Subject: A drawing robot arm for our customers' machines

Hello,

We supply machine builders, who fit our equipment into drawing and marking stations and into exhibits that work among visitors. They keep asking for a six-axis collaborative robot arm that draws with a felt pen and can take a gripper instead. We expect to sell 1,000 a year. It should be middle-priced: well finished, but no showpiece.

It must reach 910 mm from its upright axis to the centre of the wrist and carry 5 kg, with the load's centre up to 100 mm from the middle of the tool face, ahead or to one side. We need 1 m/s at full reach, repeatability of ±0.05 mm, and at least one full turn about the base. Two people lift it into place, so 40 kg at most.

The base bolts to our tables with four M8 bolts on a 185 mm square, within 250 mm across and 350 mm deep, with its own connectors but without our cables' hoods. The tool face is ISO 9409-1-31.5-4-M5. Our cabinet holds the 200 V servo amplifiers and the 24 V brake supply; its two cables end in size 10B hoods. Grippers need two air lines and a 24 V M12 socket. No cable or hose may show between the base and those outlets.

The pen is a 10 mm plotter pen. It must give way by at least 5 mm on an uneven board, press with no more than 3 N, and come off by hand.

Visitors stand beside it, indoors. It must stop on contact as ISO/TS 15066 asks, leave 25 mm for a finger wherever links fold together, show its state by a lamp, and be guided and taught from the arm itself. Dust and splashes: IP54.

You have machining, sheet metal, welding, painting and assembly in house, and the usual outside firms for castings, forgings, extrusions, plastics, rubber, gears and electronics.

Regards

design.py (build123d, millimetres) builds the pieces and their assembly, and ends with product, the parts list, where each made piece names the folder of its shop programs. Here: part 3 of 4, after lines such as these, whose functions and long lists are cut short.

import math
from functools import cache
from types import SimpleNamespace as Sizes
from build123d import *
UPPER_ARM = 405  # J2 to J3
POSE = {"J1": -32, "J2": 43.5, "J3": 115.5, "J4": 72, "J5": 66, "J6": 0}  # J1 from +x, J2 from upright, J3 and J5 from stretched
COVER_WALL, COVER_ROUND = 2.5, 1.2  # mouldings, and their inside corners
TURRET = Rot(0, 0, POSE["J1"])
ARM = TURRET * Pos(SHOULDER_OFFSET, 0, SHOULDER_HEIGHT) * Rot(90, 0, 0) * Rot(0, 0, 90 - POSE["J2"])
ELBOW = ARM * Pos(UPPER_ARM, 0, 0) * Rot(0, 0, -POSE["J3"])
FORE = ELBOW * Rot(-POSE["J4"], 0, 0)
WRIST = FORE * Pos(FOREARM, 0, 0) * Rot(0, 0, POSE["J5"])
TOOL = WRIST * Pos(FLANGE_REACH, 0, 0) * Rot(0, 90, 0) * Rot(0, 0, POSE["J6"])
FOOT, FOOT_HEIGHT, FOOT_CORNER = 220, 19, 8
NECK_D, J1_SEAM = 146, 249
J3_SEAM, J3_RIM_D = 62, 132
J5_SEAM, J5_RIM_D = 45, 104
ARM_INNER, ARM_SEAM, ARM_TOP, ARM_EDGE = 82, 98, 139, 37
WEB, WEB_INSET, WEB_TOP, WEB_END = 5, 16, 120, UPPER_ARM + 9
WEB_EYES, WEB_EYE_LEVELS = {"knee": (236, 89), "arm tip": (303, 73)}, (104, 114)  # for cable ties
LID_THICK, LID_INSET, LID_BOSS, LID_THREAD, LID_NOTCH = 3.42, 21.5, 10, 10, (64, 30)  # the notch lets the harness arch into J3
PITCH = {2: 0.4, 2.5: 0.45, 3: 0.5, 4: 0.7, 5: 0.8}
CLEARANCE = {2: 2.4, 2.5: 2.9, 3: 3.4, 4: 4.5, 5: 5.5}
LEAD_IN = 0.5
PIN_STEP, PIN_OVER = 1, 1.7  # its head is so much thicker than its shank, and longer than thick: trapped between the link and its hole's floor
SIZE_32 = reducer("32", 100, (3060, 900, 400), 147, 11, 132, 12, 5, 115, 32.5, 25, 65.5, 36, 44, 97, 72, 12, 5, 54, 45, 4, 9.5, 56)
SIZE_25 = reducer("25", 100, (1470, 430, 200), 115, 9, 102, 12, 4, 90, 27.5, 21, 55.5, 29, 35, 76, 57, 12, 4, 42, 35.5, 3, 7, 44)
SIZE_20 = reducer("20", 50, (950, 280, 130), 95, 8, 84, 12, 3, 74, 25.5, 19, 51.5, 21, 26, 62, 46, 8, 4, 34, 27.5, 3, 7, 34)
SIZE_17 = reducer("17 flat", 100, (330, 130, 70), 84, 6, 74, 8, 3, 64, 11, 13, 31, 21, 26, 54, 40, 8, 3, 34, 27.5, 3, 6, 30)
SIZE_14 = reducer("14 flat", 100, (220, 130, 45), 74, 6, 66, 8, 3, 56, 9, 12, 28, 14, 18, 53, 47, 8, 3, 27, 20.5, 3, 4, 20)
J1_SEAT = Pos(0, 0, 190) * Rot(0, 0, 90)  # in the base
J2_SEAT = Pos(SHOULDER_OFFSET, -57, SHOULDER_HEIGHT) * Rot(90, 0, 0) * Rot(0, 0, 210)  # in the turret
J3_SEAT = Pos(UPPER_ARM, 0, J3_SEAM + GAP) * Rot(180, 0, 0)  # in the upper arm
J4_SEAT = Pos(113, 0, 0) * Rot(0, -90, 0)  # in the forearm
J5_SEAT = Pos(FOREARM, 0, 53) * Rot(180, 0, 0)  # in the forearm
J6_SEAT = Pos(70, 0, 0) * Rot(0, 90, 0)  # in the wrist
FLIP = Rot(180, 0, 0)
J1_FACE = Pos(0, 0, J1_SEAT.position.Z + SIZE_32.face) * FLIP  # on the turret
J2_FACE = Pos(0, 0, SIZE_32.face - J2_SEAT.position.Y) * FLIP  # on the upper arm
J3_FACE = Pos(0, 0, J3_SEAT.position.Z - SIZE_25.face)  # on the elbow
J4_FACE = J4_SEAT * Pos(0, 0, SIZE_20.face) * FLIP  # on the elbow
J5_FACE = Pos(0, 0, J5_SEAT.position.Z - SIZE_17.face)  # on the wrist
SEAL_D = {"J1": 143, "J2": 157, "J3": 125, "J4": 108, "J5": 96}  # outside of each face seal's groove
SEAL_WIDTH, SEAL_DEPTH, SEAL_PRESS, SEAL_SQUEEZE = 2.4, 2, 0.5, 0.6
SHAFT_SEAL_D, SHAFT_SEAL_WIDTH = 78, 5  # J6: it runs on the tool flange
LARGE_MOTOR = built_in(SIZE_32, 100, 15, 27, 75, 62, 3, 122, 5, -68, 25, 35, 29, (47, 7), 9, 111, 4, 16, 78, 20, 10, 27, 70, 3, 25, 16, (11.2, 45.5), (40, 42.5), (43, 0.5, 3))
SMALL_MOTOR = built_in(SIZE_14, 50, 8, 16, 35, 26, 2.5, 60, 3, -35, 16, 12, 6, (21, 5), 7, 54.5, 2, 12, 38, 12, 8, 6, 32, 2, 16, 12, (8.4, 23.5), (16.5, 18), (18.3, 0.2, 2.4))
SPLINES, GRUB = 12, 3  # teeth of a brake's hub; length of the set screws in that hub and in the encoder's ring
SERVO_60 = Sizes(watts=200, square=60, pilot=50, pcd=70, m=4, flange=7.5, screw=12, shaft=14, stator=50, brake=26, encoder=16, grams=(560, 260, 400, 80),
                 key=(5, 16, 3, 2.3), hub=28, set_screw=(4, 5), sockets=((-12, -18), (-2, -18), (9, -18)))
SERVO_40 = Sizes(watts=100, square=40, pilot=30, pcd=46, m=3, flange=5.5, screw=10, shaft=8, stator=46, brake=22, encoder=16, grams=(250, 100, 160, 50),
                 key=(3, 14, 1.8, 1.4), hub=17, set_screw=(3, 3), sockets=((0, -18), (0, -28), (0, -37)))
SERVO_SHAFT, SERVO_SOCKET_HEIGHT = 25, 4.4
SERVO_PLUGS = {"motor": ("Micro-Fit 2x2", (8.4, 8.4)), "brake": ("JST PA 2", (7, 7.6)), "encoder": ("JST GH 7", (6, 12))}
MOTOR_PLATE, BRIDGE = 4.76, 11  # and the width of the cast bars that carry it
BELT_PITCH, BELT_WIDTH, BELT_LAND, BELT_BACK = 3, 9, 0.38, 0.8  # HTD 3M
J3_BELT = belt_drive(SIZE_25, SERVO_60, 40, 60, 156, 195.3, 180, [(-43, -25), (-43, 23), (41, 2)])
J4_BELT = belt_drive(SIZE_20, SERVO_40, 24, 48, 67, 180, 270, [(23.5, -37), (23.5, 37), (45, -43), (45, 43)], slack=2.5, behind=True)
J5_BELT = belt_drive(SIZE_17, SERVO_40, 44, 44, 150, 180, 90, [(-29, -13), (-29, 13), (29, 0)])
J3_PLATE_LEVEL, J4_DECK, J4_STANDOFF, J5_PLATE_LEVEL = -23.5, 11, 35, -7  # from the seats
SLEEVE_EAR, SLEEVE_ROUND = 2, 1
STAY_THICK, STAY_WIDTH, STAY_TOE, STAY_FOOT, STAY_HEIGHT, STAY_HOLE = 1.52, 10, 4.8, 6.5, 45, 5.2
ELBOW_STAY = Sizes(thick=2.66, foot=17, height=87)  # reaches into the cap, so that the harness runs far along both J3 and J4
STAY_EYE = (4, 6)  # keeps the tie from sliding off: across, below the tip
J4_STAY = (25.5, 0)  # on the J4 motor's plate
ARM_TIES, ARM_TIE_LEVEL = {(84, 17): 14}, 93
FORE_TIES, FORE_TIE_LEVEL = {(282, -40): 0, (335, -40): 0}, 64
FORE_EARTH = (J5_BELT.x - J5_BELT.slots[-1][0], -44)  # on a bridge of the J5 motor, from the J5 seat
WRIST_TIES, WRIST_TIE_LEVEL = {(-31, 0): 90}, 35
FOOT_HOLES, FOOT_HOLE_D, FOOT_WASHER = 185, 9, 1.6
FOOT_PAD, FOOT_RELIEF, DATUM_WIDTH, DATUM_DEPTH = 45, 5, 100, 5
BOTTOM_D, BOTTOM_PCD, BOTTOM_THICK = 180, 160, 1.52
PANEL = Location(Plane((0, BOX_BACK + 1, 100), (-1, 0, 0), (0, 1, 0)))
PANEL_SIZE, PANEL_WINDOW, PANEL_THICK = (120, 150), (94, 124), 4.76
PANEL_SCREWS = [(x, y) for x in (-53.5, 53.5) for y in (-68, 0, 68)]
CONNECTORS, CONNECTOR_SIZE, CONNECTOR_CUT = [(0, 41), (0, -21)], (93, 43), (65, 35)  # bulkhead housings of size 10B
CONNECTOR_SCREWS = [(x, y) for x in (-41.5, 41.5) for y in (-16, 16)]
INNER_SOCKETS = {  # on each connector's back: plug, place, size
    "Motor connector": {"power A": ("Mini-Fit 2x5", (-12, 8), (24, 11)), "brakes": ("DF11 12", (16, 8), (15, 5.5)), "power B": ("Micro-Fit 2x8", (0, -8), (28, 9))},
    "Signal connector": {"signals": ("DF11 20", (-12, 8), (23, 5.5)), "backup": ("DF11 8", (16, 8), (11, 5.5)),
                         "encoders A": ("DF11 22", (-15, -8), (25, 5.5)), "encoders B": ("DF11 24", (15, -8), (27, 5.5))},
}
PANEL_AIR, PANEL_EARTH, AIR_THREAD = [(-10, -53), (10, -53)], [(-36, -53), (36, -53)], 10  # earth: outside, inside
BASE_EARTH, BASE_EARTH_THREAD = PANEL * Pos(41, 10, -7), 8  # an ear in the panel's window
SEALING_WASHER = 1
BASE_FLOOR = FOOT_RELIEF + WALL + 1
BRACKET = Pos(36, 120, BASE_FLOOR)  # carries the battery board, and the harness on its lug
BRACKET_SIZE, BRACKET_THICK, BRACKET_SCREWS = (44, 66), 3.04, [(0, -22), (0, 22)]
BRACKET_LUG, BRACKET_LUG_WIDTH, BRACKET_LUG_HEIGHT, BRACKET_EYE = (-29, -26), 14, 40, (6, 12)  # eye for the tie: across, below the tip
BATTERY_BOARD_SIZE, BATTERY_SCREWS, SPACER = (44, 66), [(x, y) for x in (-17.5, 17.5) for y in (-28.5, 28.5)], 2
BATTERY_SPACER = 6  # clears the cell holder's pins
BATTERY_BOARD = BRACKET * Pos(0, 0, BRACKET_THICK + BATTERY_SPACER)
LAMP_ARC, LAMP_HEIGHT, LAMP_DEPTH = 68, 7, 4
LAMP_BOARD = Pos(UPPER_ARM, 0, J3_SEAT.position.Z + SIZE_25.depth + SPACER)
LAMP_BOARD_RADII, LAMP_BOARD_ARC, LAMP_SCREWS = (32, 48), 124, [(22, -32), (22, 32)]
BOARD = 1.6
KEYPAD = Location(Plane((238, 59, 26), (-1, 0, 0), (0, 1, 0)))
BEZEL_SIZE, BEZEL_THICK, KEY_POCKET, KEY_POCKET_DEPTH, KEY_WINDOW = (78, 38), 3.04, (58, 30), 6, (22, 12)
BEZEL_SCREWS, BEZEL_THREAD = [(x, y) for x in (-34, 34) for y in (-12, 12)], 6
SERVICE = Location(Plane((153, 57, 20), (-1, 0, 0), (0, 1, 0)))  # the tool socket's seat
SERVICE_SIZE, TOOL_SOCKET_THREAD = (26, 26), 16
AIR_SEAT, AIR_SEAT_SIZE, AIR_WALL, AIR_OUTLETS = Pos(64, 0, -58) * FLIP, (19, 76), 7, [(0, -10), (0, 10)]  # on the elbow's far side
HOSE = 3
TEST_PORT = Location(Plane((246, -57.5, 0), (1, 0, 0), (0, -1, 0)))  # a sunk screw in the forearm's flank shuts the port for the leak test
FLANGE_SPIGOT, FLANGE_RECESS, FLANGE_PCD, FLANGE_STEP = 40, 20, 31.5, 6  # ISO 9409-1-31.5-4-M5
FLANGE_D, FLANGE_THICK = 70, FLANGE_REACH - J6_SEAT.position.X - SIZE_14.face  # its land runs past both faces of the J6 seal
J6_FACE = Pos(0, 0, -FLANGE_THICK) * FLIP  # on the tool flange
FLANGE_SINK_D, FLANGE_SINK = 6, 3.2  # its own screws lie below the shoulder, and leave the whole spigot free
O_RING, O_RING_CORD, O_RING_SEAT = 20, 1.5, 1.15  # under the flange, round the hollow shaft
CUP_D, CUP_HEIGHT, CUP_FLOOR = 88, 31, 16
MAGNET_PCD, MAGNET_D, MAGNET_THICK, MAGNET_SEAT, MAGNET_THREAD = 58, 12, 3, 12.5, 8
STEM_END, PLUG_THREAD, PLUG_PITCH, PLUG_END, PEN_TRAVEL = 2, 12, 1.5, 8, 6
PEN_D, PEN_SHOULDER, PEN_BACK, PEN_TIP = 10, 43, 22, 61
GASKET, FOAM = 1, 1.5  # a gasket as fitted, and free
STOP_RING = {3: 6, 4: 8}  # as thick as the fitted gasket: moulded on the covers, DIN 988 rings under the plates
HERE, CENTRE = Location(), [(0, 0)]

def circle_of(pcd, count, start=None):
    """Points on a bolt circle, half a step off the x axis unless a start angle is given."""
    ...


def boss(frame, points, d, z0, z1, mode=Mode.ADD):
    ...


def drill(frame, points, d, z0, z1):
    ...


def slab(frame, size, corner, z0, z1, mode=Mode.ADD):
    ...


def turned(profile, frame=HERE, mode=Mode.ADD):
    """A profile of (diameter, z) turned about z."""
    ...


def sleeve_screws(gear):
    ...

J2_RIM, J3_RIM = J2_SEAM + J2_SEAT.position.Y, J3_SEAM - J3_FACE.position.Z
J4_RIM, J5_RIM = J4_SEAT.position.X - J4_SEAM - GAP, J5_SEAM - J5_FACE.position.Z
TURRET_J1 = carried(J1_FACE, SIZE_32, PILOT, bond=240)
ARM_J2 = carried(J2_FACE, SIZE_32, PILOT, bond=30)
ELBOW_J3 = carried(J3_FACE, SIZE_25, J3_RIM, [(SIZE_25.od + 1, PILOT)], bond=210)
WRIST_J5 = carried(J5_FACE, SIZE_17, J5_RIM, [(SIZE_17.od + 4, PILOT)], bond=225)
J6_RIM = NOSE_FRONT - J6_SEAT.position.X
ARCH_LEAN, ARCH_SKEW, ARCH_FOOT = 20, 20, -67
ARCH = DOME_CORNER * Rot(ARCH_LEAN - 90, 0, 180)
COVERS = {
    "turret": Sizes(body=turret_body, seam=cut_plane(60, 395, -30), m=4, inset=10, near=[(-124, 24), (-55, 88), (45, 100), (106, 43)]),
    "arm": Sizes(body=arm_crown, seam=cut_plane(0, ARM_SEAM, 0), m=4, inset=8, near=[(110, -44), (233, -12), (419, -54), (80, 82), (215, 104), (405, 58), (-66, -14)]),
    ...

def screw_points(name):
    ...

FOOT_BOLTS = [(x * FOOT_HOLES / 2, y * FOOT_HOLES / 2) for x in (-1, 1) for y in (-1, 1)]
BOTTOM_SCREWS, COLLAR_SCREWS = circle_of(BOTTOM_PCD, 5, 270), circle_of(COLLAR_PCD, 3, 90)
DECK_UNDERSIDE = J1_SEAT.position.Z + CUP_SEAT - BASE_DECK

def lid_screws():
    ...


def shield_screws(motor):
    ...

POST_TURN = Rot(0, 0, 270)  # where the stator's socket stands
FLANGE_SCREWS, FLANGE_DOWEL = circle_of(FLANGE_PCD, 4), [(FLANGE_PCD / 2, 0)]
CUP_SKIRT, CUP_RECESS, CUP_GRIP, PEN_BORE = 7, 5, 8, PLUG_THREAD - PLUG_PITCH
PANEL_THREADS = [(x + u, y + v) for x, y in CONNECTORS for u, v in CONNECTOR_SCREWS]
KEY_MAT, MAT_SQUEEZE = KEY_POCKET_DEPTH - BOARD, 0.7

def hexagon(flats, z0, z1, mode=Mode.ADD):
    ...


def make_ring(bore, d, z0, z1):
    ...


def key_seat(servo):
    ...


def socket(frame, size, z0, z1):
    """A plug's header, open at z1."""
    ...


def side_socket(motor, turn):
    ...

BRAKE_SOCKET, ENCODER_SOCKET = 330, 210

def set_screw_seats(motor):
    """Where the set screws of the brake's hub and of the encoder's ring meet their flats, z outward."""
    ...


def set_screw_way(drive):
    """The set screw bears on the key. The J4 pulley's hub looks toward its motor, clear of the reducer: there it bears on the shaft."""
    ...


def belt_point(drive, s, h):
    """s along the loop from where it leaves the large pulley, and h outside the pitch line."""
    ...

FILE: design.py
def make_shaft_seal():
    d, top, lip = SHAFT_SEAL_D + 0.2, SHAFT_SEAL_WIDTH, FLANGE_D - 0.6
    with BuildPart() as seal:
        turned([(d - 3, 0), (d - 0.6, 0), (d, LEAD_IN), (d, top), (lip + 1.6, top), (lip, top - 2), (lip, top - 2.4), (lip + 2.4, top - 2.8), (lip + 3, top - 1.4), (d - 3, top - 1.4)])
    return seal.part


def make_o_ring():
    with BuildPart() as ring:
        Torus((O_RING + O_RING_CORD) / 2, O_RING_CORD / 2)
    return ring.part


def make_tie_mount():
    with BuildPart() as mount:
        slab(HERE, (18, 9), 2, 0, 7)
        drill(HERE, CENTRE, CLEARANCE[3], 0, 7)
        drill(HERE, CENTRE, 6.2, 2, 7)
        for x in (-5.8, 5.8):
            slab(Pos(x, 0), (3.4, 10), 0, 3, 5, Mode.SUBTRACT)
    return mount.part


def make_bulkhead_connector(name):
    """Four pegs take the hood's levers. A board adapter behind the insert carries the harness's headers."""
    (length, width), (cut_length, cut_width) = CONNECTOR_SIZE, CONNECTOR_CUT
    with BuildPart() as connector:
        slab(HERE, CONNECTOR_SIZE, 4, 0, 4)
        drill(HERE, CONNECTOR_SCREWS, CLEARANCE[4], 0, 4)
        slab(HERE, (length - 20, width), 4, 4, 29)
        slab(HERE, CONNECTOR_CUT, 2, 20, 29, Mode.SUBTRACT)
        slab(HERE, (cut_length - 1, cut_width - 1), 2, -12, 0)
        for _, place, size in INNER_SOCKETS[name].values():
            slab(Pos(*place), size, 0, -12, -3, Mode.SUBTRACT)
        boss(Pos(0, 0, 16) * Rot(90, 0, 0), [(-20, 0), (20, 0)], 5, -width / 2 - 4, width / 2 + 4)
        drill(HERE, [(5.2 * (i - 3), 4.6 * (k - 2.5)) for i in range(7) for k in range(6)], 1.8, 14, 20)
    return connector.part


def make_connector_gasket():
    """Drawn at its free thickness."""
    with BuildPart() as seal:
        slab(HERE, CONNECTOR_SIZE, 4, 0, 1.2 * GASKET)
        slab(HERE, CONNECTOR_CUT, 2, 0, 2 * GASKET, Mode.SUBTRACT)
        drill(HERE, CONNECTOR_SCREWS, CLEARANCE[4], 0, 2 * GASKET)
    return seal.part


def make_air_coupling():
    with BuildPart() as coupling:
        turned([(HOSE, -14), (AIR_THREAD, -14), (AIR_THREAD, 9), (8, 9), (8, 11), (4, 11), (4, -1), (HOSE, -1)])
        hexagon(13, 0, 4)
        drill(HERE, CENTRE, 4, 0, 4)
    return coupling.part


def make_tool_socket():
    with BuildPart() as body:
        hexagon(19, 0, 4)
        turned([(0, -8), (TOOL_SOCKET_THREAD, -8), (TOOL_SOCKET_THREAD, 1), (15, 1), (15, 11), (12, 11), (12, 4), (8, 4), (8, 10), (0, 10)])
        drill(HERE, circle_of(5, 4), 1.2, 5, 10)
        socket(HERE, (5.7, 13), -7, -12)
    return body.part


def make_sunk_screw():
    with BuildPart() as screw:
        turned([(0, -10), (3, -10), (3, -1.86), (6.72, 0), (0, 0)])  # ISO 10642 M3x10
        hexagon(2, -1.1, 0, Mode.SUBTRACT)
    return screw.part


def make_magnet():
    with BuildPart() as magnet:
        turned([(CLEARANCE[3], -MAGNET_THICK), (MAGNET_D, -MAGNET_THICK), (MAGNET_D, 0), (7.12, 0), (CLEARANCE[3], -1.86)])
    return magnet.part


def make_pen_plug():
    with BuildPart() as plug:
        turned([(0, STEM_END - 3), (15, STEM_END - 3), (15, STEM_END), (PLUG_THREAD, STEM_END), (PLUG_THREAD, PLUG_END), (0, PLUG_END)])
        slab(HERE, (11, 1.5), 0, STEM_END - 3, STEM_END - 1, Mode.SUBTRACT)
    return plug.part


def make_felt_pen():
    tail = PLUG_END + PEN_TRAVEL
    with BuildPart() as pen:
        turned([(0, tail), (7, tail), (7, PEN_BACK), (PEN_D, PEN_BACK), (PEN_D, PEN_SHOULDER), (6, PEN_SHOULDER), (6, PEN_TIP - 7), (3, PEN_TIP - 4), (0.8, PEN_TIP), (0, PEN_TIP)])
    return pen.part


def ball_track(play=0):
    bore, (d, width) = LARGE_MOTOR.shaft, LARGE_MOTOR.bearing
    return Solid.make_torus((d + bore) / 4, (d - bore) / 7.5 + play, Plane.XY.offset(width / 2))


def make_inner_ring(motor):
    with BuildPart() as ring:
        add(make_ring(motor.shaft, 0.68 * motor.shaft + 0.32 * motor.bearing[0], 0, motor.bearing[1]))
        if motor is LARGE_MOTOR:
            add(ball_track())
    return ring.part


def make_outer_ring(motor):
    with BuildPart() as ring:
        add(make_ring(0.68 * motor.shaft + 0.32 * motor.bearing[0] + 0.5, motor.bearing[0], 0, motor.bearing[1]))
        if motor is LARGE_MOTOR:
            add(ball_track(0.05), mode=Mode.SUBTRACT)
    return ring.part


def make_encoder_ring(motor):
    with BuildPart() as ring:
        add(make_ring(motor.ring_bore, motor.shaft + 12, motor.end + 2.5, motor.encoder_top - 1))
        drill(set_screw_seats(motor)[1], CENTRE, motor.brake_m, -1, 10)
    return ring.part


# ---------------------------------------------------------------- where each copy stands, in the order of assembly
PLACES, JOINS, JOINTS, COUPLES, DRIVES, ORDER = {}, [], [], [], [], []
BODIES = {link: [] for link in ("base", "turret", "upper arm", "elbow", "forearm", "wrist", "flange")}
SOCKETS, STAYS, BONDS = {}, {}, {}
PANEL_FACE = PANEL * Pos(0, 0, GASKET + PANEL_THICK)
EARTH_STUDS = [PANEL_FACE * Pos(*PANEL_EARTH[0]), PANEL_FACE * Pos(*PANEL_EARTH[1], -PANEL_THICK) * FLIP, BASE_EARTH]


def point(frame, x=0, y=0, z=0):
    return [round(v, 3) for v in (frame * Pos(x, y, z)).position]


def way(frame, x=0, y=0, z=1):
    return [round(v, 6) for v in (frame * Pos(x, y, z)).position - frame.position]

def copies(name, body, *places):
    known = PLACES.setdefault(name, [])
    names = [f"{name}-{len(known) + k + 1}" for k in range(len(places))]
    known += places
    BODIES.setdefault(body, []).extend(names)
    return names


def put(steps, names, frame, travel=60):
    """A step: the copies come down the frame's z axis."""
    steps.append({"put": names, "from": way(frame), "travel": travel})
    return names[0]


def fit(steps, name, body, place, side=HERE, travel=60):
    return put(steps, copies(name, body, place), place * side, travel)


def fasten(steps, name, body, frame, points, z, side=HERE, travel=40):
    """Screws, washers or pins at points of a frame; side = FLIP puts them in from below."""
    return put(steps, copies(name, body, *[frame * Pos(x, y, z) * side for x, y in points]), frame * side, travel)


def put_group(steps, name, inner, frame, travel=150):
    steps.append({"group": name, "steps": inner})
    put(steps, ["@" + name], frame, travel)


def hinge(name, on, moves, frame, **more):
    JOINTS.append({"name": name, "type": "hinge", "on": on, "moves": moves, "at": point(frame), "axis": way(frame), **more})


# Range and where the pose stands in it, speed, and rated and peak torque: the lesser of the reducer's rating and motor x ratio x 0.65.
# J2 goes 148 degrees forward and 108 back, J3 133 forward and 110 back: there the upper arm's bulge leaves a finger's 25 mm to turret and collar,
# and to the forearm however J4 stands. The controller slows each axis toward its limit.
# The table and the box behind the base are barred zones in the controller.
AXES = {
    "J1": Sizes(on="base", moves="turret", seat=J1_SEAT, limits=(-240, 240), now=POSE["J1"] + 90, speed=124, rated=137, peak=333),
    "J2": Sizes(on="turret", moves="upper arm", seat=TURRET * J2_SEAT, limits=(-148, 108), now=-POSE["J2"], speed=124, rated=137, peak=333),
    "J3": Sizes(on="upper arm", moves="elbow", seat=ARM * J3_SEAT, limits=(-110, 133), now=POSE["J3"], speed=124, rated=62, peak=157),
    "J4": Sizes(on="elbow", moves="forearm", seat=FORE * J4_SEAT, limits=(-200, 200), now=POSE["J4"], speed=297, rated=20, peak=56),
    "J5": Sizes(on="forearm", moves="wrist", seat=FORE * J5_SEAT, limits=(-120, 120), now=-POSE["J5"], speed=356, rated=16, peak=34),
    "J6": Sizes(on="wrist", moves="flange", seat=WRIST * J6_SEAT, limits=(-200, 200), now=POSE["J6"], speed=360, rated=5.4, peak=18),
}
for name, axis in AXES.items():
    hinge(name, axis.on, axis.moves, axis.seat, range=[limit - axis.now for limit in axis.limits])


def add_drive(name, stator, rotor):
    axis = AXES[name]
    DRIVES.append({"joint": name, "by": [stator, rotor], "rated": axis.rated, "peak": axis.peak, "speed": axis.speed, "brake": True})


def fit_reducer(steps, name, gear, link, face, input_turn=HERE):
    """The three parts of a reducer. link carries the housing."""
    axis, label = AXES[name], f"Reducer {gear.size}"
    other = axis.moves if link == axis.on else axis.on
    output = face * FLIP * Pos(0, 0, -gear.face)
    parts = copies(f"{label} housing", link, axis.seat) + copies(f"{label} output", other, output) + copies(f"{label} input shaft", f"{name} input", axis.seat * input_turn)
    put(steps, parts, axis.seat)
    hinge(f"{name} input", link, f"{name} input", axis.seat)
    COUPLES.append({"follows": f"{name} input", "drive": name, "ratio": -gear.ratio if link == axis.on else gear.ratio, "between": [parts[2], parts[1]], "unit": True})


def fit_built_in_drive(steps, name, size, motor, face):
    """Reducer, motor, brake and encoder are stacked on the bench, and go into their link as one. Encoder, brake and end shield come off again by their screws."""
    gear, link, seat, spins, bench = motor.gear, AXES[name].on, AXES[name].seat, f"{name} input", []
    fit_reducer(bench, name, gear, link, face)
    shaft = fit(bench, f"{size} rotor shaft", spins, seat, FLIP)
    rotor = fit(bench, f"{size} motor rotor", spins, seat, FLIP, 80)  # before the screws, whose heads the small one doesn't pass
    fasten(bench, f"Screw M{gear.in_m}x{motor.hub_screw}", spins, seat, circle_of(gear.in_pcd, 6), motor.hub_end, FLIP)
    cup = fit(bench, f"{size} motor housing", link, seat, FLIP, 120)
    stator = fit(bench, f"{size} motor stator", link, seat, FLIP, 80)
    rings = copies(f"{size} bearing inner ring", spins, seat * Pos(0, 0, motor.bearing_top) * FLIP) + copies(f"{size} bearing outer ring", link, seat * Pos(0, 0, motor.bearing_top) * FLIP)
    put(bench, rings, seat * FLIP)
    in_hub, in_ring = [seat * place * Pos(0, 0, GRUB) for place in set_screw_seats(motor)]
    fit(bench, f"{size} brake hub", spins, seat, FLIP)
    fit(bench, f"Set screw M{motor.brake_m}x{GRUB}", spins, in_hub, travel=15)
    fit(bench, f"{size} end shield", link, seat, FLIP)
    screws = shield_screws(motor)
    if name == "J2":
        fit_stay(bench, f"{name} motor", link, seat * Pos(*screws.pop(0), motor.brake_top) * Rot(0, 180, 0), f"Screw M{motor.shield_m}x{motor.shield_screw}")
    fasten(bench, f"Screw M{motor.shield_m}x{motor.shield_screw}", link, seat, screws, motor.brake_top, FLIP)
    fit(bench, f"{size} wave washer", link, seat, FLIP)
    brake = copies(f"{size} brake", link, seat) + copies(f"{size} brake disc", spins, seat)
    put(bench, brake, seat * FLIP)
    fasten(bench, f"Screw M{motor.brake_m}x{motor.brake_screw}", link, seat, circle_of(motor.brake_pcd, 3), motor.encoder_top, FLIP)
    fit(bench, f"{size} encoder ring", spins, seat, FLIP)
    fit(bench, f"Set screw M{motor.brake_m}x{GRUB}", spins, in_ring, travel=15)
    reader = fit(bench, f"{size} encoder reader", link, seat, FLIP)
    fasten(bench, f"Screw M{motor.brake_m}x{motor.encoder_screw}", link, seat, circle_of(motor.brake_pcd, 3, 0), motor.end, FLIP)
    JOINS.extend([[rotor, shaft, "glue"], [stator, cup, "glue"], [rings[0], shaft, "press"]])
    put_group(steps, f"{name} drive", bench, seat)
    fasten(steps, "Screw M5x25" if motor is LARGE_MOTOR else "Screw M3x16", link, seat, circle_of(gear.pcd, gear.bolts), gear.flange)
    add_drive(name, stator, rotor)
    SOCKETS[f"{name} motor"] = (stator, "Mini-Fit 2x2" if motor is LARGE_MOTOR else "Micro-Fit 2x2", seat * POST_TURN * Pos(motor.post[1], 0, motor.brake_top - 8) * FLIP)
    SOCKETS[f"{name} brake"] = (brake[0], SERVO_PLUGS["brake"][0], seat * side_socket(motor, BRAKE_SOCKET) * Pos(0, 0, motor.encoder_top) * FLIP)
    SOCKETS[f"{name} encoder"] = (reader, SERVO_PLUGS["encoder"][0], seat * side_socket(motor, ENCODER_SOCKET) * Pos(-1.4, 0, motor.end) * FLIP)


def fit_stay(steps, name, link, place, screw, piece="Cable stay", thick=STAY_THICK):
    STAYS[name] = (fit(steps, piece, link, place, travel=20), place)
    fasten(steps, screw, link, place, CENTRE, thick)


def fit_belt_drive(steps, name, drive, link, face, plate_level, motor_path):
    """The reducer with its pulley, then the motor on its plate with its keyed pulley, and the belt."""
    gear, servo, seat = drive.gear, drive.servo, AXES[name].seat
    x1, y1 = belt_point(drive, (drive.teeth - 0.5) * BELT_PITCH, 0)
    x2, y2 = belt_point(drive, (drive.span // BELT_PITCH + 3.5) * BELT_PITCH, 0)
    large_turn, small_turn = (Rot(0, 0, drive.toward + math.degrees(math.atan2(y, x))) for x, y in ((x1, y1), (x2 - drive.span, y2)))
    bench = []
    fit_reducer(bench, name, gear, link, face, large_turn)
    large = fit(bench, f"Reducer pulley {drive.large}", f"{name} input", seat * Pos(0, 0, drive.level) * large_turn, FLIP)
    fasten(bench, "Screw M3x8", f"{name} input", seat * large_turn, circle_of(gear.in_pcd, 6), gear.input_end - 4, FLIP)
    put_group(steps, f"{name} reducer", bench, seat)
    fasten(steps, f"Screw M{gear.m}x{16 if gear.flange > 7 else 12}", link, seat, circle_of(gear.pcd, gear.bolts), gear.flange)

    behind = drive.behind
    side, label, bench = HERE if behind else FLIP, f"Servo {servo.watts} W", []
    plate = seat * Pos(drive.x, drive.y, plate_level - MOTOR_PLATE)
    flange = plate if behind else plate * Pos(0, 0, MOTOR_PLATE)
    case, wheel = flange * Rot(0, 0, drive.sockets) * side, seat * Pos(drive.x, drive.y, drive.level) * small_turn * FLIP
    parts = [copies(f"{label} {part}", link, case)[0] for part in ("stator", "brake", "encoder")] + copies(f"{label} rotor", f"{name} motor", flange * small_turn * side)
    put(bench, parts, case)
    fit(bench, f"{name} motor plate", link, plate, side)
    fasten(bench, f"Screw M{servo.m}x{servo.screw}", link, case, circle_of(servo.pcd, 4), -servo.flange, FLIP)
    (width, length, depth, _), (m, screw) = servo.key, servo.set_screw
    fit(bench, f"Key {width}x{width}x{length}", f"{name} motor", flange * small_turn * side * key_seat(servo), travel=10)
    small = fit(bench, f"Motor pulley {drive.small}", f"{name} motor", wheel, FLIP * side)
    fit(bench, f"Set screw M{m}x{screw}", f"{name} motor", wheel * set_screw_way(drive) * Pos(0, 0, servo.shaft / 2 + (0 if behind else width - depth) + screw), travel=15)
    JOINS.append([small, parts[3], "glue"])  # retaining compound keeps the keyed seat from fretting
    belt = copies(f"{name} belt", link, seat * Pos(0, 0, drive.level) * Rot(0, 0, drive.toward))
    if behind:  # its belt comes in on the motor's pulley and, with the plate slid inward, passes slack over the reducer's, which has no flanges
        bench.append({"put": belt, "in_place": "threaded"})
        fit_stay(bench, link, link, plate * Pos(*J4_STAY) * FLIP, "Screw M4x6")
        fasten(steps, "Standoff", link, seat, drive.screws, -J4_DECK, FLIP)
    steps.extend([{"group": f"{name} motor", "steps": bench}, {"put": [f"@{name} motor"], "path": [way(seat, *move) for move in motor_path]}])
    if not behind:  # both pulleys lie open, and the belt is laid over them with the motor slid inward
        steps.append({"put": belt, "in_place": "threaded"})
    fasten(steps, "Washer M4", link, seat, drive.screws, plate_level - MOTOR_PLATE, FLIP)
    fasten(steps, "Screw M4x12", link, seat, drive.screws, plate_level - MOTOR_PLATE - 0.8, FLIP)
    hinge(f"{name} motor", link, f"{name} motor", flange)
    COUPLES.append({"follows": f"{name} motor", "drive": f"{name} input", "ratio": drive.large / drive.small, "between": [small, large], "belt": belt[0]})
    add_drive(name, parts[0], parts[3])
    for (end, (plug, _)), (y, z) in zip(SERVO_PLUGS.items(), servo.sockets):
        SOCKETS[f"{name} {end}"] = (parts[0], plug, case * Pos(servo.square / 2 + SERVO_SOCKET_HEIGHT, y, z) * Rot(0, 90, 0))


def fit_seal(steps, name, link, piece, rim):
    JOINS.append([fit(steps, f"{name} seal", link, rim * Pos(0, 0, -SEAL_DEPTH)), piece, "press"])


def pinned(piece, link, place, *seats):
    """The first steps of a group: the bare piece lies on the press's anvil and takes a diamond pin for each reducer, so that no bearing feels the force."""
    bench = []
    bare = fit(bench, piece, link, place)
    for gear, face in seats:
        JOINS.append([fasten(bench, f"Diamond pin {gear.out_m}", link, place * face, [(gear.out_pcd / 2, 0)], 0), bare, "press"])
    return bench


def fit_bond(steps, link, stud):
    fasten(steps, "Bonding lock washer", link, stud, CENTRE, 0)
    BONDS[link] = (fasten(steps, "Bonding screw", link, stud, CENTRE, 0.8), stud)


def bolt_on(name, link, gear, face, screw, stay=None, bond=()):
    """From inside a link: its screws into a reducer's output, the cable sleeve and the screw for its earth wire."""
    points, travel = circle_of(gear.out_pcd, gear.out_bolts), 220 if name == "J1" else 40
    under_stay = points.pop(stay) if stay is not None else None
    fasten(ORDER, screw, link, face, points, -gear.plate, FLIP, travel)
    fit(ORDER, f"Cable sleeve {gear.size[:2]}", link, face * FLIP * Pos(0, 0, -gear.face), travel=160)
    fasten(ORDER, "Screw M3x6", link, face, sleeve_screws(gear), -gear.plate - SLEEVE_EAR, FLIP, travel)
    for spot in bond:
        fit_bond(ORDER, link, face * Rot(0, 0, math.degrees(math.atan2(*spot[::-1]))) * Pos(gear.out_pcd / 2, 0, -gear.plate) * FLIP)
    if under_stay:
        return face * Rot(0, 0, math.degrees(math.atan2(*under_stay[::-1]))) * Pos(gear.out_pcd / 2, 0, -gear.plate) * FLIP


def fit_tie_mounts(steps, link, frame, points, level):
    places = [frame * Pos(x, y, level) * Rot(0, 0, turn) for (x, y), turn in points.items()]
    put(steps, copies("Tie mount", link, *places), frame, 15)
    fasten(steps, "Screw M3x8", link, frame, points, level + 2)


def fit_cover(name, piece, link, frame):
    seam, bench = frame * COVERS[name].seam, []
    if name == "turret":
        JOINS.append([fit(ORDER, "Arch gasket", link, seam * ARCH, Rot(ARCH_LEAN - 90, 0, 0), 100), "Turret-1", "glue"])  # by its adhesive back
    fit(bench, piece, link, seam)
    fit(bench, f"{name.capitalize()} gasket", link, seam, FLIP, 10)
    put_group(ORDER, f"{name} cover", bench, seam, 100)
    fasten(ORDER, f"Screw M{COVERS[name].m}x10", link, seam, screw_points(name), GASKET + COVER_WALL)


def fit_magnets(steps, name, face):
    magnets = copies(name, "flange", *[face * Pos(x, y) for x, y in circle_of(MAGNET_PCD, 3)])
    put(steps, magnets, face, 40)
    fasten(steps, "Sunk screw", "flange", face, circle_of(MAGNET_PCD, 3), -0.2)
    return magnets


def plan():
    fit(ORDER, "Base", "base", HERE)
    fit_built_in_drive(ORDER, "J1", "Large", LARGE_MOTOR, TURRET * J1_FACE)
    fit(ORDER, "Collar", "base", HERE)
    fasten(ORDER, "Screw M4x20", "base", HERE, COLLAR_SCREWS, DECK_UNDERSIDE, FLIP)
    fit_seal(ORDER, "J1", "base", "Collar-1", Pos(0, 0, J1_SEAM))

    put_group(ORDER, "turret", pinned("Turret", "turret", TURRET, (SIZE_32, J1_FACE)), TURRET, 60)
    stay = bolt_on("J1", "turret", SIZE_32, TURRET * J1_FACE, "Screw M5x16", 11, TURRET_J1.bond)
    fit_stay(ORDER, "turret", "turret", stay, "Screw M5x16")
    fit_built_in_drive(ORDER, "J2", "Large", LARGE_MOTOR, ARM * J2_FACE)
    fit_seal(ORDER, "J2", "turret", "Turret-1", TURRET * J2_SEAT * Pos(0, 0, J2_RIM))

    put_group(ORDER, "upper arm", pinned("Upper arm", "upper arm", ARM, (SIZE_32, J2_FACE)), ARM, 60)
    bolt_on("J2", "upper arm", SIZE_32, ARM * J2_FACE, "Screw M5x16", bond=ARM_J2.bond)
    fit_tie_mounts(ORDER, "upper arm", ARM, ARM_TIES, ARM_TIE_LEVEL)

    bench = []
    fit(bench, "Base bracket", "base", BRACKET)
    fasten(bench, "Battery spacer", "base", BATTERY_BOARD, BATTERY_SCREWS, -BATTERY_SPACER)
    fit(bench, "Battery board", "base", BATTERY_BOARD)
    fasten(bench, "Screw M2.5x10", "base", BATTERY_BOARD, BATTERY_SCREWS, BOARD)
    ORDER.extend([{"group": "battery", "steps": bench}, {"put": ["@battery"], "path": [[-20, 0, 40], [0, 110, 0]]}])
    fasten(ORDER, "Sealing washer", "base", BRACKET, BRACKET_SCREWS, FOOT_RELIEF - BASE_FLOOR, FLIP)
    fasten(ORDER, "Button screw M3x10", "base", BRACKET, BRACKET_SCREWS, FOOT_RELIEF - BASE_FLOOR - SEALING_WASHER, FLIP)

    bench = []
    fit(bench, "Connector panel", "base", PANEL * Pos(0, 0, GASKET))
    fasten(bench, "Connector gasket", "base", PANEL_FACE, CONNECTORS, 0)
    fasten(bench, "Motor connector", "base", PANEL_FACE, CONNECTORS[:1], GASKET)
    fasten(bench, "Signal connector", "base", PANEL_FACE, CONNECTORS[1:], GASKET)
    fasten(bench, "Screw M4x10", "base", PANEL_FACE, PANEL_THREADS, GASKET + 4)
    fasten(bench, "Air coupling", "base", PANEL_FACE, PANEL_AIR, 0)
    for steps, stud in zip((bench, bench, ORDER), EARTH_STUDS):
        fasten(steps, "Earth lock washer", "base", stud, CENTRE, 0)
        fasten(steps, "Earth screw", "base", stud, CENTRE, 0.8)
    fit(ORDER, "Panel gasket", "base", PANEL)
    fasten(ORDER, "Stop ring M4", "base", PANEL, PANEL_SCREWS, 0)
    put_group(ORDER, "panel", bench, PANEL, 60)
    fasten(ORDER, "Screw M4x12", "base", PANEL_FACE, PANEL_SCREWS, 0)

    # The lower harness is laid here; the J3 motor is plugged in before it sinks into the bulge.
    fit_belt_drive(ORDER, "J3", J3_BELT, "upper arm", ELBOW * J3_FACE, J3_PLATE_LEVEL, [(0, 0, -130)])
    fasten(ORDER, "Board spacer", "upper arm", ARM * LAMP_BOARD, LAMP_SCREWS, -SPACER)
    fit(ORDER, "Lamp board", "upper arm", ARM * LAMP_BOARD)
    fasten(ORDER, "Screw M2.5x8", "upper arm", ARM * LAMP_BOARD, LAMP_SCREWS, BOARD)
    JOINS.append([fit(ORDER, "Lamp lens", "upper arm", ARM * Pos(UPPER_ARM, 0, ARM_SEAM - LAMP_HEIGHT)), "Upper arm-1", "glue"])

    bench = pinned("Elbow", "elbow", ELBOW, (SIZE_25, J3_FACE), (SIZE_20, J4_FACE))
    fit_seal(bench, "J3", "elbow", "Elbow-1", ELBOW * Pos(0, 0, J3_SEAM))
    fasten(bench, "Air coupling", "elbow", ELBOW * AIR_SEAT, AIR_OUTLETS, 0)
    put_group(ORDER, "elbow", bench, ELBOW * FLIP, 60)
    stay = bolt_on("J3", "elbow", SIZE_25, ELBOW * J3_FACE, "Screw M4x14", 5, ELBOW_J3.bond)

    bench = []
    fit(bench, "Forearm", "forearm", FORE)
    fit_belt_drive(bench, "J4", J4_BELT, "forearm", ELBOW * J4_FACE, -J4_DECK - J4_STANDOFF, [(0, 0, -55), (-110, 0, 0)])
    fit_seal(bench, "J4", "forearm", "Forearm-1", FORE * J4_SEAT * Pos(0, 0, J4_RIM))
    fit_belt_drive(bench, "J5", J5_BELT, "forearm", WRIST * J5_FACE, J5_PLATE_LEVEL, [(0, 0, -110)])
    fit_tie_mounts(bench, "forearm", FORE, FORE_TIES, FORE_TIE_LEVEL)
    fit_bond(bench, "forearm", FORE * J5_SEAT * Pos(*FORE_EARTH, J5_PLATE_LEVEL) * Rot(0, 180, 0))
    fasten(bench, "Sealing washer", "forearm", FORE * TEST_PORT, CENTRE, 0)
    fasten(bench, "Button screw M3x8", "forearm", FORE * TEST_PORT, CENTRE, SEALING_WASHER)
    fit(bench, "Keypad board", "forearm", FORE * KEYPAD * Pos(0, 0, -KEY_POCKET_DEPTH))
    fit(bench, "Key mat", "forearm", FORE * KEYPAD * Pos(0, 0, -KEY_MAT))
    fit(bench, "Keypad bezel", "forearm", FORE * KEYPAD)
    fasten(bench, "Button screw M3x8", "forearm", FORE * KEYPAD, BEZEL_SCREWS, BEZEL_THICK)
    fasten(bench, "Tool socket", "forearm", FORE * SERVICE, CENTRE, 0)
    put_group(ORDER, "forearm", bench, FORE * Rot(0, 90, 0), 60)
    bolt_on("J4", "elbow", SIZE_20, ELBOW * J4_FACE, "Screw M4x14")
    fit_stay(ORDER, "elbow", "elbow", stay, "Screw M4x16", "Elbow stay", ELBOW_STAY.thick)

    bench = pinned("Wrist", "wrist", WRIST, (SIZE_17, J5_FACE))
    fit_tie_mounts(bench, "wrist", WRIST * FLIP, WRIST_TIES, -WRIST_TIE_LEVEL)
    fit_seal(bench, "J5", "wrist", "Wrist-1", WRIST * Pos(0, 0, J5_SEAM))
    put_group(ORDER, "wrist", bench, WRIST * FLIP, 60)
    bolt_on("J5", "wrist", SIZE_17, WRIST * J5_FACE, "Screw M3x10", bond=WRIST_J5.bond)
    fit_built_in_drive(ORDER, "J6", "Small", SMALL_MOTOR, TOOL * J6_FACE)
    JOINS.append([fit(ORDER, "J6 seal", "wrist", WRIST * J6_SEAT * Pos(0, 0, J6_RIM - SHAFT_SEAL_WIDTH)), "Wrist-1", "press"])
    fit(ORDER, "Flange O-ring", "flange", TOOL * Pos(0, 0, O_RING_SEAT / 2 - FLANGE_THICK))
    bench = pinned("Tool flange", "flange", TOOL, (SIZE_14, J6_FACE))
    JOINS.append([fasten(bench, "Dowel 5x12", "flange", TOOL, FLANGE_DOWEL, -7), "Tool flange-1", "press"])
    put_group(ORDER, "flange", bench, TOOL, 60)
    fasten(ORDER, "Screw M3x8", "flange", TOOL, circle_of(SIZE_14.out_pcd, SIZE_14.out_bolts), -FLANGE_STEP - FLANGE_SINK)

    fit(ORDER, "Bottom gasket", "base", Pos(0, 0, FOOT_RELIEF - FOAM), FLIP)
    fasten(ORDER, "Stop ring M4", "base", HERE, BOTTOM_SCREWS, FOOT_RELIEF, FLIP)
    fit(ORDER, "Bottom plate", "base", Pos(0, 0, FOOT_RELIEF - GASKET - BOTTOM_THICK), FLIP)
    fasten(ORDER, "Button screw M4x8", "base", HERE, BOTTOM_SCREWS, FOOT_RELIEF - GASKET - BOTTOM_THICK, FLIP)
    fit_cover("turret", "Turret dome", "turret", TURRET)
    fit(ORDER, "Arm lid", "upper arm", ARM * Pos(0, 0, WEB_TOP))
    fasten(ORDER, "Screw M5x12", "upper arm", ARM, lid_screws(), WEB_TOP + LID_THICK)
    fit_cover("arm", "Upper arm cover", "upper arm", ARM)
    fit_cover("elbow", "Elbow cap", "elbow", ELBOW)
    fit_cover("forearm", "Forearm cover", "forearm", FORE)
    fit_cover("belly", "Belly cover", "forearm", FORE)
    fit_cover("wrist", "Wrist cap", "wrist", WRIST)

    # On site: four bolts into the table, then the tool.
    for x, y in FOOT_BOLTS:
        for name, z in (("Washer M8", FOOT_HEIGHT), ("Anchor bolt", FOOT_HEIGHT + FOOT_WASHER)):
            ORDER.append({"put": copies(name, "base", Pos(x, y, z)), "path": [[0, 0, 40], [x, 0, 0]]})
    fit(ORDER, "Tool cup", "flange", TOOL)
    fasten(ORDER, "Screw M5x16", "flange", TOOL, FLANGE_SCREWS, CUP_GRIP)
    in_cup = fit_magnets(ORDER, "Magnet", TOOL * Pos(0, 0, CUP_FLOOR))
    bench = []
    fit(bench, "Pen holder", "flange", TOOL)
    in_holder = fit_magnets(bench, "Counter magnet", TOOL * Pos(0, 0, CUP_FLOOR) * FLIP)
    fit(bench, "Felt pen", "pen", TOOL, FLIP, 70)
    fit(bench, "Pen spring", "flange", TOOL * Pos(0, 0, PLUG_END), FLIP)
    fit(bench, "Pen plug", "flange", TOOL, FLIP)
    put_group(ORDER, "pen", bench, TOOL, 60)
    JOINS.extend([a, b, "magnet"] for a, b in zip(in_holder[::-1], in_cup))
    JOINTS.append({"name": "pen", "type": "slide", "on": "flange", "moves": "pen", "at": point(TOOL, z=PEN_SHOULDER), "axis": way(TOOL), "range": [-PEN_TRAVEL, 0]})


# ---------------------------------------------------------------- pieces
WHITE, DARK = "#f1f1ee", "#33353a"


def made(material, finish, **pieces):
    return {name: {"folder": folder, "material": material, "finish": finish} for folder, name in pieces.items()}


def unit(name, material, finish, grams, *threads):
    return {"bought": name, "material": material, "finish": finish, "grams": grams, **({"threads": [t for some in threads for t in some]} if threads else {})}


def threads(points, m, z0, z1, male=False, pitch=None):
    return [{"male": male, "d": m, "pitch": pitch or PITCH[m], "from": [x, y, z0], "to": [x, y, z1]} for x, y in points]


def cross_thread(frame, m, z0, z1):
    return [{"male": False, "d": m, "pitch": PITCH[m], "from": point(frame, z=z0), "to": point(frame, z=z1)}]

def pieces():
    listed = {
        **made("aluminium A356", f"{WHITE} paint", base="Base", collar="Collar", turret="Turret", upper_arm="Upper arm", elbow="Elbow", forearm="Forearm"),
        **made("aluminium A356", f"{DARK} paint", wrist="Wrist"),
        **made("PC-ABS V0", f"{WHITE} plastic", turret_dome="Turret dome", arm_cover="Upper arm cover", elbow_cap="Elbow cap", forearm_cover="Forearm cover", belly_cover="Belly cover"),
        **made("PC-ABS V0", f"{DARK} plastic", wrist_cap="Wrist cap"),
        **made("foam", "#dcdcd8 rubber", turret_gasket="Turret gasket", arch_gasket="Arch gasket", arm_gasket="Arm gasket", elbow_gasket="Elbow gasket", forearm_gasket="Forearm gasket", belly_gasket="Belly gasket"),
        **made("foam", "black rubber", wrist_gasket="Wrist gasket", panel_gasket="Panel gasket", bottom_gasket="Bottom gasket"),
        **made("aluminium 6061-T6", "aluminium", large_motor_housing="Large motor housing", small_motor_housing="Small motor housing"),
        **made("aluminium 6061-T6", "aluminium", large_end_shield="Large end shield", small_end_shield="Small end shield"),
        **made("aluminium 6061-T6", "aluminium", arm_lid="Arm lid"),
        **made("rubber NBR", "black rubber", **{f"{name.lower()}_seal": f"{name} seal" for name in SEAL_D}),
        **made("aluminium 7075-T6", "aluminium", large_rotor_shaft="Large rotor shaft", small_rotor_shaft="Small rotor shaft"),
        **made("acetal (POM)", "white plastic", sleeve_32="Cable sleeve 32", sleeve_25="Cable sleeve 25", sleeve_20="Cable sleeve 20", sleeve_17="Cable sleeve 17", tool_cup="Tool cup"),
        **made("acetal (POM)", "black plastic", pen_holder="Pen holder"),
        **made("steel C45", "nickel", tool_flange="Tool flange"),
        **made("mild steel S235", "zinc steel", j3_motor_plate="J3 motor plate", j4_motor_plate="J4 motor plate", j5_motor_plate="J5 motor plate"),
        **made("galvanised steel DX51D", "zinc steel", bottom_plate="Bottom plate", base_bracket="Base bracket", cable_stay="Cable stay", elbow_stay="Elbow stay"),
        **made("aluminium 5052-H32", "aluminium", connector_panel="Connector panel"),
        **made("aluminium 5052-H32", f"{DARK} paint", keypad_bezel="Keypad bezel"),
        **made("PC", "#ffe3c4 plastic", lamp_lens="Lamp lens"),
        **made("silicone", "light grey rubber", key_mat="Key mat"),
        **made("FR4", "green", lamp_board="Lamp board", keypad_board="Keypad board", battery_board="Battery board"),
    }
    for name in PLACES:
        kind, _, size = name.rpartition(" ")
        standard = {"Screw": "ISO4762", "Button screw": "ISO7380", "Set screw": "ISO4026", "Dowel": "ISO2338", "Washer": "ISO7089"}.get(kind)
        if standard:
            listed[name] = {"bought": f"{standard} {size}"}
    for gear, torque in ((SIZE_32, 137), (SIZE_25, 67), (SIZE_20, 25), (SIZE_17, 16), (SIZE_14, 5.4)):
        name = f"strain wave reducer with crossed roller bearing, hollow, size {gear.size}, {gear.ratio} to 1, {torque} N m" + ", two M2.5 holes in its back" * (gear is SIZE_25)
        lamp = [threads(LAMP_SCREWS, 2.5, -gear.depth, 6 - gear.depth)] if gear is SIZE_25 else []
        listed[f"Reducer {gear.size} housing"] = unit(name, "alloy steel", "grey steel", gear.grams[0], *lamp)
        listed[f"Reducer {gear.size} output"] = unit(name, "bearing steel", "bright steel", gear.grams[1], threads(circle_of(gear.out_pcd, gear.out_bolts), gear.out_m, gear.face, gear.face - 2 * gear.out_m))
        listed[f"Reducer {gear.size} input shaft"] = unit(name, "alloy steel", "bright steel", gear.grams[2], threads(circle_of(gear.in_pcd, 6), gear.in_m, gear.input_end, gear.input_end + 5))
        d = gear.out_m
        listed[f"Diamond pin {d}"] = {"bought": f"diamond locating pin, hardened, head {d} g6 x {d + PIN_OVER:g}, shank {d - PIN_STEP} r6 x {d + 2}", "material": "bearing steel", "finish": "bright steel"}
    for size, stack, motor, bearing, brake, grams in (
            ("Large", LARGE_MOTOR, "frameless AC servo motor 100 x 15, bore 62, potted winding, 200 V, 2.4 N m, 2.8 A", "ball bearing 6807-2Z, 35 x 47 x 7", "3 N m, 24 V 9 W, floating disc", (505, 177, 13, 16, 400, 28, 35, 40, 28)),
            ("Small", SMALL_MOTOR, "frameless AC servo motor 50 x 8, bore 26, potted winding, 200 V, 0.25 N m, 0.7 A", "BEARING 6801", "0.3 N m, 24 V 4 W, floating disc", (83, 22, 3, 3, 65, 5, 9, 10, 9))):
        listed[f"{size} motor stator"] = unit(motor, "electrical steel", "copper", grams[0])
        listed[f"{size} motor rotor"] = unit(motor, "steel", "nickel", grams[1])
        listed[f"{size} bearing inner ring"] = unit(bearing, "bearing steel", "bright steel", grams[2])
        listed[f"{size} bearing outer ring"] = unit(bearing, "bearing steel", "bright steel", grams[3])
        listed[f"{size} brake"] = unit(f"spring-applied brake {brake}", "steel", "blackened steel", grams[4],
                                       threads(circle_of(stack.brake_pcd, 3, 0), stack.brake_m, stack.encoder_top, stack.encoder_top + stack.encoder_thread))
        listed[f"{size} brake disc"] = unit(f"spring-applied brake {brake}", "steel", "grey steel", grams[5])
        in_hub, in_ring = set_screw_seats(stack)
        listed[f"{size} brake hub"] = unit(f"splined brake hub, bore {stack.shaft} with a flat", "steel", "bright steel", grams[8], cross_thread(in_hub, stack.brake_m, stack.spline[0] / 2 - stack.flat, 0))
        bore, thick, free = stack.wave
        listed[f"{size} wave washer"] = {"bought": f"wave spring washer {bore} x {stack.bearing[0] - 0.3} x {thick}, four waves, free height {free}", "material": "stainless spring steel 301",
                                         "finish": "bright steel", "flexible": True}
        listed[f"{size} encoder ring"] = unit(f"absolute multiturn ring encoder, {size.lower()}, 20 bit, 5 V, case bore {stack.encoder_bore}", "steel", "blackened steel", grams[6], cross_thread(in_ring, stack.brake_m, 7.5, 0.5))
        listed[f"{size} encoder reader"] = unit(f"absolute multiturn ring encoder, {size.lower()}, 20 bit, 5 V, case bore {stack.encoder_bore}", "aluminium", "aluminium", grams[7])
    for servo, torque in ((SERVO_60, 0.64), (SERVO_40, 0.32)):
        name = f"AC servo motor {servo.square} square, 200 V {servo.watts} W, {torque} N m, with keyway, 24 V brake and absolute encoder"
        width, length, *_ = servo.key
        listed[f"Key {width}x{width}x{length}"] = {"bought": f"parallel key DIN 6885 A {width}x{width}x{length}", "material": "steel C45", "finish": "bright steel"}
        for part, finish, grams in zip(("stator", "rotor", "brake", "encoder"), ("black paint", "bright steel", "grey steel", "dark red plastic"), servo.grams):
            listed[f"Servo {servo.watts} W {part}"] = unit(name, "steel", finish, grams)
    for name, drive, grams in (("J3", J3_BELT, (40, 40, 11)), ("J4", J4_BELT, (14, 26, 5)), ("J5", J5_BELT, (44, 18, 10))):
        servo, m = drive.servo, drive.servo.set_screw[0]
        hub = cross_thread(set_screw_way(drive), m, servo.hub / 2, servo.shaft / 2 + (0 if drive.behind else servo.key[3]))
        listed[f"Motor pulley {drive.small}"] = unit(f"flanged timing pulley HTD 3M, {drive.small} teeth, bore {servo.shaft} with keyway", "aluminium", "aluminium", grams[0], hub)
        listed[f"Reducer pulley {drive.large}"] = unit(f"bolt-on timing pulley HTD 3M, {drive.large} teeth, pilot {drive.gear.in_d}", "aluminium", "aluminium", grams[1])
        listed[f"{name} belt"] = unit(f"timing belt HTD {drive.teeth * BELT_PITCH}-3M-{BELT_WIDTH}", "rubber CR", "black rubber", grams[2])
    return {
        **listed,
        "Standoff": unit(f"hexagon standoff M4 x {J4_STANDOFF}, male and female", "steel", "zinc steel", 9, threads(CENTRE, 4, 0, -8, True), threads(CENTRE, 4, J4_STANDOFF, J4_STANDOFF - 10)),
        "J6 seal": unit(f"rotary shaft seal {FLANGE_D} x {SHAFT_SEAL_D} x {SHAFT_SEAL_WIDTH}, NBR on a steel case", "rubber NBR", "black rubber", 8),
        "Flange O-ring": unit(f"O-ring {O_RING} x {O_RING_CORD}, NBR", "rubber NBR", "black rubber", 0.2),
        "Sealing washer": unit("bonded sealing washer M3, steel with an NBR lip", "steel", "zinc steel", 0.2),
        "Tie mount": unit("screw-down cable tie mount M3", "PA6", "white plastic", 1),
        "Board spacer": unit("nylon spacer 2.7 x 5 x 2", "PA6", "white plastic", 0.1),
        "Battery spacer": unit(f"nylon spacer 2.7 x 5 x {BATTERY_SPACER}", "PA6", "white plastic", 0.1),
        "Motor connector": unit("heavy-duty bulkhead connector, size 10B, with board adapter, 42 poles and PE, 250 V AC 10 A, coding A", "aluminium", "grey paint", 170),
        "Signal connector": unit("heavy-duty bulkhead connector, size 10B, with board adapter that links the backup header to the encoder headers, 42 poles and screen contact, EMC housing, coding B", "aluminium", "aluminium", 170),
        "Connector gasket": unit("flange gasket for a bulkhead housing of size 10B, NBR", "rubber NBR", "black rubber", 2.5),
        "Air coupling": unit(f"push-in bulkhead union for 4 mm hose outside and {HOSE} mm inside, M10 x 1", "brass", "nickel", 12, threads(CENTRE, AIR_THREAD, 0, -14, True, 1)),
        "Tool socket": unit("M12 panel socket, 4 poles and screen, M16 x 1.5 with O-ring, PH header at the back", "brass", "nickel", 18, threads(CENTRE, TOOL_SOCKET_THREAD, 0, -8, True, 1.5)),
        "Earth lock washer": unit("toothed lock washer DIN 6797 A 4.3", "spring steel", "zinc steel", 0.1),
        "Earth screw": {"bought": "ISO4762 M4x6"},
        "Bonding lock washer": unit("toothed lock washer DIN 6797 A 3.2", "spring steel", "zinc steel", 0.05),
        "Bonding screw": {"bought": "ISO4762 M3x6"},
        "Stop ring M4": unit(f"shim ring DIN 988, 4 x {STOP_RING[4]} x {GASKET}", "stainless steel 304", "bright steel", 0.3),
        "Magnet": unit("neodymium ring magnet 12 x 3, countersunk for M3, north pole at the countersink", "steel", "nickel", 2.2),
        "Counter magnet": unit("neodymium ring magnet 12 x 3, countersunk for M3, south pole at the countersink", "steel", "nickel", 2.2),
        "Anchor bolt": {"bought": "socket head cap screw M8, class 12.9, zinc flake coated (ISO 10683), long enough for 14 mm of thread in the table", "material": "alloy steel", "finish": "zinc steel",
                        "threads": threads(CENTRE, 8, 0, -FOOT_HEIGHT - FOOT_WASHER, True, 1.25)},
        "Sunk screw": {"bought": "ISO10642 M3x10"},
        "Pen plug": unit("slotted blanking plug M12 x 1.5", "PA6", "black plastic", 1, threads(CENTRE, PLUG_THREAD, STEM_END, PLUG_END, True, PLUG_PITCH)),
        "Felt pen": unit("felt plotter pen", "PP", "violet plastic", 3),
        "Pen spring": unit("compression spring 0.5 x 9, free length 22, 8 coils", "stainless spring steel 301", "bright steel", 0.4),
    }


# ---------------------------------------------------------------- wiring
# The controller stands in a cabinet of its own, and everything ends at the two bulkhead connectors on the base.
#   Six servo amplifiers, 200 V three-phase: J1, J2 2.8 A (8.4 peak), J3 1.5 A (4.5), J4, J5 0.9 A (2.7), J6 0.7 A (2); U, V, W and PE of each on the motor connector.
#   24 V 3 A brake supply, one safe output a brake (J1, J2 0.38 A, J3 0.3 A, J4, J5 0.26 A, J6 0.17 A): two wires each on the motor connector, limited to 1 A.
#   5 V encoder supply, limited to 0.5 A, and an RS-485 pair an axis: six screened cables on the signal connector, each screen on a pin of its own
#   from the encoder's case to that connector's earthed housing. A fused 3.6 V cell on the battery board keeps their turn counts;
#   its lead ends on that connector's adapter, and goes on as a third pair inside each encoder's screen.
#   24 V 1 A for the lamp (three low-side outputs) and the tool socket (one input, one output), 5 V for the keypad (six inputs): signal connector.
#   No signal wire lies bare beside the phases: each is inside an earthed screen and a jacket for 600 V.
#   The stop button is on the controller: its two channels take the torque off all six amplifiers and drop the brake supply, so that the springs close the brakes.
LAMP_NETS = ["+24V", "RED", "GREEN", "BLUE", "SCREEN"]
KEY_NETS = ["+5V", "FREE", "TEACH", "HAND", "START", "STOP", "RESET", "GND", "SCREEN"]
TOOL_NETS = ["TOOL_24V", "TOOL_IN", "TOOL_0V", "TOOL_OUT", "SCREEN"]  # M12, A-coded
BATTERY_NETS = [*(f"{axis}_BAT" for axis in AXES), "GND", "SCREEN"]
ENCODER_NETS = {"5V": 0.15, "0V": 0.15, "DATA+": 0.02, "DATA-": 0.02, "BAT": 0.001, "BAT_0V": 0.001, "SCREEN": 0}  # and their amps
# Motor and brake current, wire, and the inner plug of the motor connector with the first of four pins. Wires and contacts are sized for the peaks.
POWER = {"J1": (2.8, 0.38, "AWG18", "power A", 1), "J2": (2.8, 0.38, "AWG18", "power A", 5), "J3": (1.5, 0.3, "AWG20", "power B", 1),
         "J4": (0.9, 0.26, "AWG24", "power B", 5), "J5": (0.9, 0.26, "AWG24", "power B", 9), "J6": (0.7, 0.17, "AWG24", "power B", 13)}
SCREENED = {"encoder": ("6x0.08 twisted-pair", 2.6), "lamp": ("4x0.08", 2.2), "keypad": ("8x0.05", 2.6), "tool": ("4x0.14", 2.6), "battery": ("7x0.05", 2.4)}  # miniature FEP cables: cores, diameter
# Three harnesses, finished and tested on the bench, meet under the arm's lid and in the forearm; their plugs pass the cable sleeves one by one.
# Each pair: link, plug, place across and above the middle, free lengths before and after it.
PARTINGS = {"upper arm": ARM * Pos(158, 43, 107) * Rot(0, 0, 24), "forearm": FORE * Pos(204, -36, 44) * Rot(0, -90, 0)}
PAIRS = {
    "forearm power": ("upper arm", "Micro-Fit 2x4", 16, -6, 75, 90), "wrist power": ("upper arm", "Micro-Fit 2x3", 0, -6, 75, 85),
    "forearm drives": ("upper arm", "DF11 18", -19, -4, 85, 95), "wrist drive": ("upper arm", "DF11 10", -24, 6, 85, 98), "controls": ("upper arm", "DF11 20", 15, 7, 80, 90),
    "air 1": ("upper arm", "fitting", -11, 7, 84, 93), "air 2": ("upper arm", "fitting", -1, 7, 81, 90),
    "J6 power": ("forearm", "Micro-Fit 2x3", 0, -7, 70, 85), "J6 drive": ("forearm", "DF11 10", 0, 7, 80, 105),
}
# The pairs that an axis's motor wires pass, and those of its brake and encoder.
THROUGH = {"J4": (["forearm power"], ["forearm drives"]), "J5": (["forearm power"], ["forearm drives"]), "J6": (["wrist power", "J6 power"], ["wrist drive", "J6 drive"])}


def end_at(copy, by, mouth, **more):
    return {"on": copy, "by": by, "at": point(mouth), "out": way(mouth), "row": way(mouth, 0, 1, 0), **more}


def tie(copy, frame, at, along):
    return {"tie": copy, "at": point(frame, *at), "along": way(frame, *along)}


def led(frame, *points):
    return [point(frame, *p) for p in points]


def harness_ends(home):
    ends = {name: end_at(*socket, keyed="a sleeve with the axis's number") for name, socket in SOCKETS.items()}
    for (connector, sockets), middle in zip(INNER_SOCKETS.items(), CONNECTORS):
        for name, (plug, place, _) in sockets.items():
            ends[name] = end_at(f"{connector}-1", plug, PANEL_FACE * Pos(*middle) * Pos(*place, GASKET - 12) * FLIP * Rot(0, 0, 90))
    for k, (inlet, outlet) in enumerate(zip(PANEL_AIR, AIR_OUTLETS), 1):
        ends[f"air in {k}"] = end_at(f"Air coupling-{k}", "fitting", PANEL_FACE * Pos(*inlet, -14) * FLIP)
        ends[f"air out {k}"] = end_at(f"Air coupling-{k + 2}", "fitting", ELBOW * AIR_SEAT * Pos(*outlet, -14) * FLIP)
    # Where the earth goes on from a lug, both wires are crimped in one barrel of the next size, so that it stays whole with the screw out.
    for k, name, out in ((1, "panel", (0, -1, 0)), (2, "base", (-1, 0, 0))):
        ends[f"{name} earth"] = {"on": f"Earth screw-{k + 1}", "by": "ring M4", "at": point(EARTH_STUDS[k], z=0.8), "out": way(EARTH_STUDS[k], *out), "row": way(EARTH_STUDS[k])}
    for link, (screw, stud) in BONDS.items():  # the lugs at J1 and J2 are bent up
        out = (0.5, 0, 0.87) if link in ("turret", "upper arm") else (1, 0, 0)
        ends[f"{link} earth"] = {"on": screw, "by": "ring M3", "at": point(stud, z=0.8), "out": way(stud, *out), "row": way(stud)}
    for name, (link, plug, y, z, *_) in PAIRS.items():
        for half, other, sign in ((f"{name} socket", f"{name} plug", -1), (f"{name} plug", f"{name} socket", 1)):
            ends[half] = {"by": plug, "body": link, "mates": f"{home[other]}.{other}", "at": point(PARTINGS[link], 0, y, z), "out": way(PARTINGS[link], sign, 0, 0), "row": way(PARTINGS[link], 0, 1, 0)}
    ends["tool"] = end_at("Tool socket-1", "JST PH 5", FORE * SERVICE * Pos(0, 0, -12) * FLIP)
    for name in ("lamp", "keypad", "battery"):
        ends[name] = {"board": f"{name.capitalize()} board-1", "ref": "J1"}
    return ends


def harness_holds():
    leg, tip = STAY_FOOT + STAY_THICK, STAY_HEIGHT - STAY_EYE[1]
    holds = {
        "panel": {"at": [0, 92, 112], "along": [0, 1, 0]},
        "base": tie("Base bracket-1", BRACKET * Pos(*BRACKET_LUG), (-8, 0, BRACKET_LUG_HEIGHT - 4.5), (0, -1, 0.45)),
        "turret": tie(*STAYS["turret"], (STAY_FOOT - 4, 0, tip), (0, 0, -1)),
        "shoulder": tie(*STAYS["J2 motor"], (STAY_FOOT - 8, 0, tip), (0.15, 0, 1)),
        "elbow": tie(*STAYS["elbow"], (ELBOW_STAY.foot, -STAY_WIDTH / 2 - 6, ELBOW_STAY.height - STAY_EYE[1]), (1, -0.6, -1)),
        "forearm": tie(*STAYS["forearm"], (leg + 5.5, 0, tip), (0, 0, 1)),
    }
    for (name, eye), turn in zip(WEB_EYES.items(), (6, -24)):
        holds[name] = tie("Upper arm-1", ARM * Pos(*eye, WEB_EYE_LEVELS[1] - 2) * Rot(0, 0, turn), (0, -12, 0), (1, 0, 0))
    for k, (name, bundle) in enumerate((("arm root", 13), ("bridge", 5), ("forearm tip", 5), ("wrist", 5))):
        holds[name] = tie(f"Tie mount-{k + 1}", PLACES["Tie mount"][k], (0, 0, 7.3 + bundle / 2), (1, 0, 0))
    return holds


def braided(*via):
    return {"via": list(via), "cover": "braid"}


def pair_runs(link, hold, half):
    return [[hold, pair[4 + (half == "plug")], f"{name} {half}"] for name, pair in PAIRS.items() if pair[0] == link]


def lower_runs():
    """Through the five hollow joints, wires, cables and hoses lie loose and greased, with no braid or tie, so that each twists by itself; they are tied at mid-travel.
    A service loop behind the panel lets it be set aside, plugged in, to change the cell. The J3 motor's leads reach it while it is held over the arm."""
    return [
        *[[end, length, "panel"] for end, length in (("power A", 80), ("brakes", 85), ("power B", 70), ("signals", 78), ("backup", 88), ("encoders A", 88), ("encoders B", 88),
                                                     ("air in 1", 105), ("air in 2", 105), ("panel earth", 115))],
        braided("panel", 210, *led(HERE, (-14, 73, 110), (-44, 82, 102), (-50, 116, 80), (-28, 136, 54), (-4, 120, 46)), "base"),
        ["battery", 115, *led(HERE, (24, 118, 50), (32, 90, 54), (16, 66, 50)), "base"],
        ["base earth", 120, "base"],
        *[["base", length, f"J1 {end}"] for end, length in (("motor", 140), ("brake", 95), ("encoder", 150))],
        ["base", 570, *led(HERE, (-26, 46, 58), (-52, 6, 58), (-40, -26, 50), (-12, -16, 46), (0, 0, 62), (0, 0, 85), (0, 0, 150), (0, 0, 220), (0, 0, 320)),
         *led(TURRET, (4, 4, 355), (24, 30, 372)), "shoulder"],
        ["shoulder", 142, *led(TURRET, (38, 30, 350), (46, 14, 310)), "turret", 88, *led(TURRET, (40, 13, 241), (22, 34, 244), (0, 38, 254)), "turret earth"],
        *[["shoulder", length, *led(TURRET, by), f"J2 {end}"] for end, length, by in (("motor", 100, (56, 70, 415)), ("brake", 62, (44, 70, 388)), ("encoder", 125, (75, 78, 420)))],
        ["shoulder", 336, *led(TURRET, (64, 86, 384), (90, 50, 400), (90, -20, 400)), *led(ARM, (-2, 0, 88), (10, 2, 108), (45, 9, 110)), "arm root"],
        ["arm root", 88, "upper arm earth"],
        *[["arm root", 170, *led(ARM, (135, 16, 94), (168, y - 26, 86), (184, y - 20, 72), (198, y, 68)), f"J3 {end}"] for end, y in (("motor", 44), ("brake", 32), ("encoder", 22))],
        *pair_runs("upper arm", "arm root", "socket"),
    ]
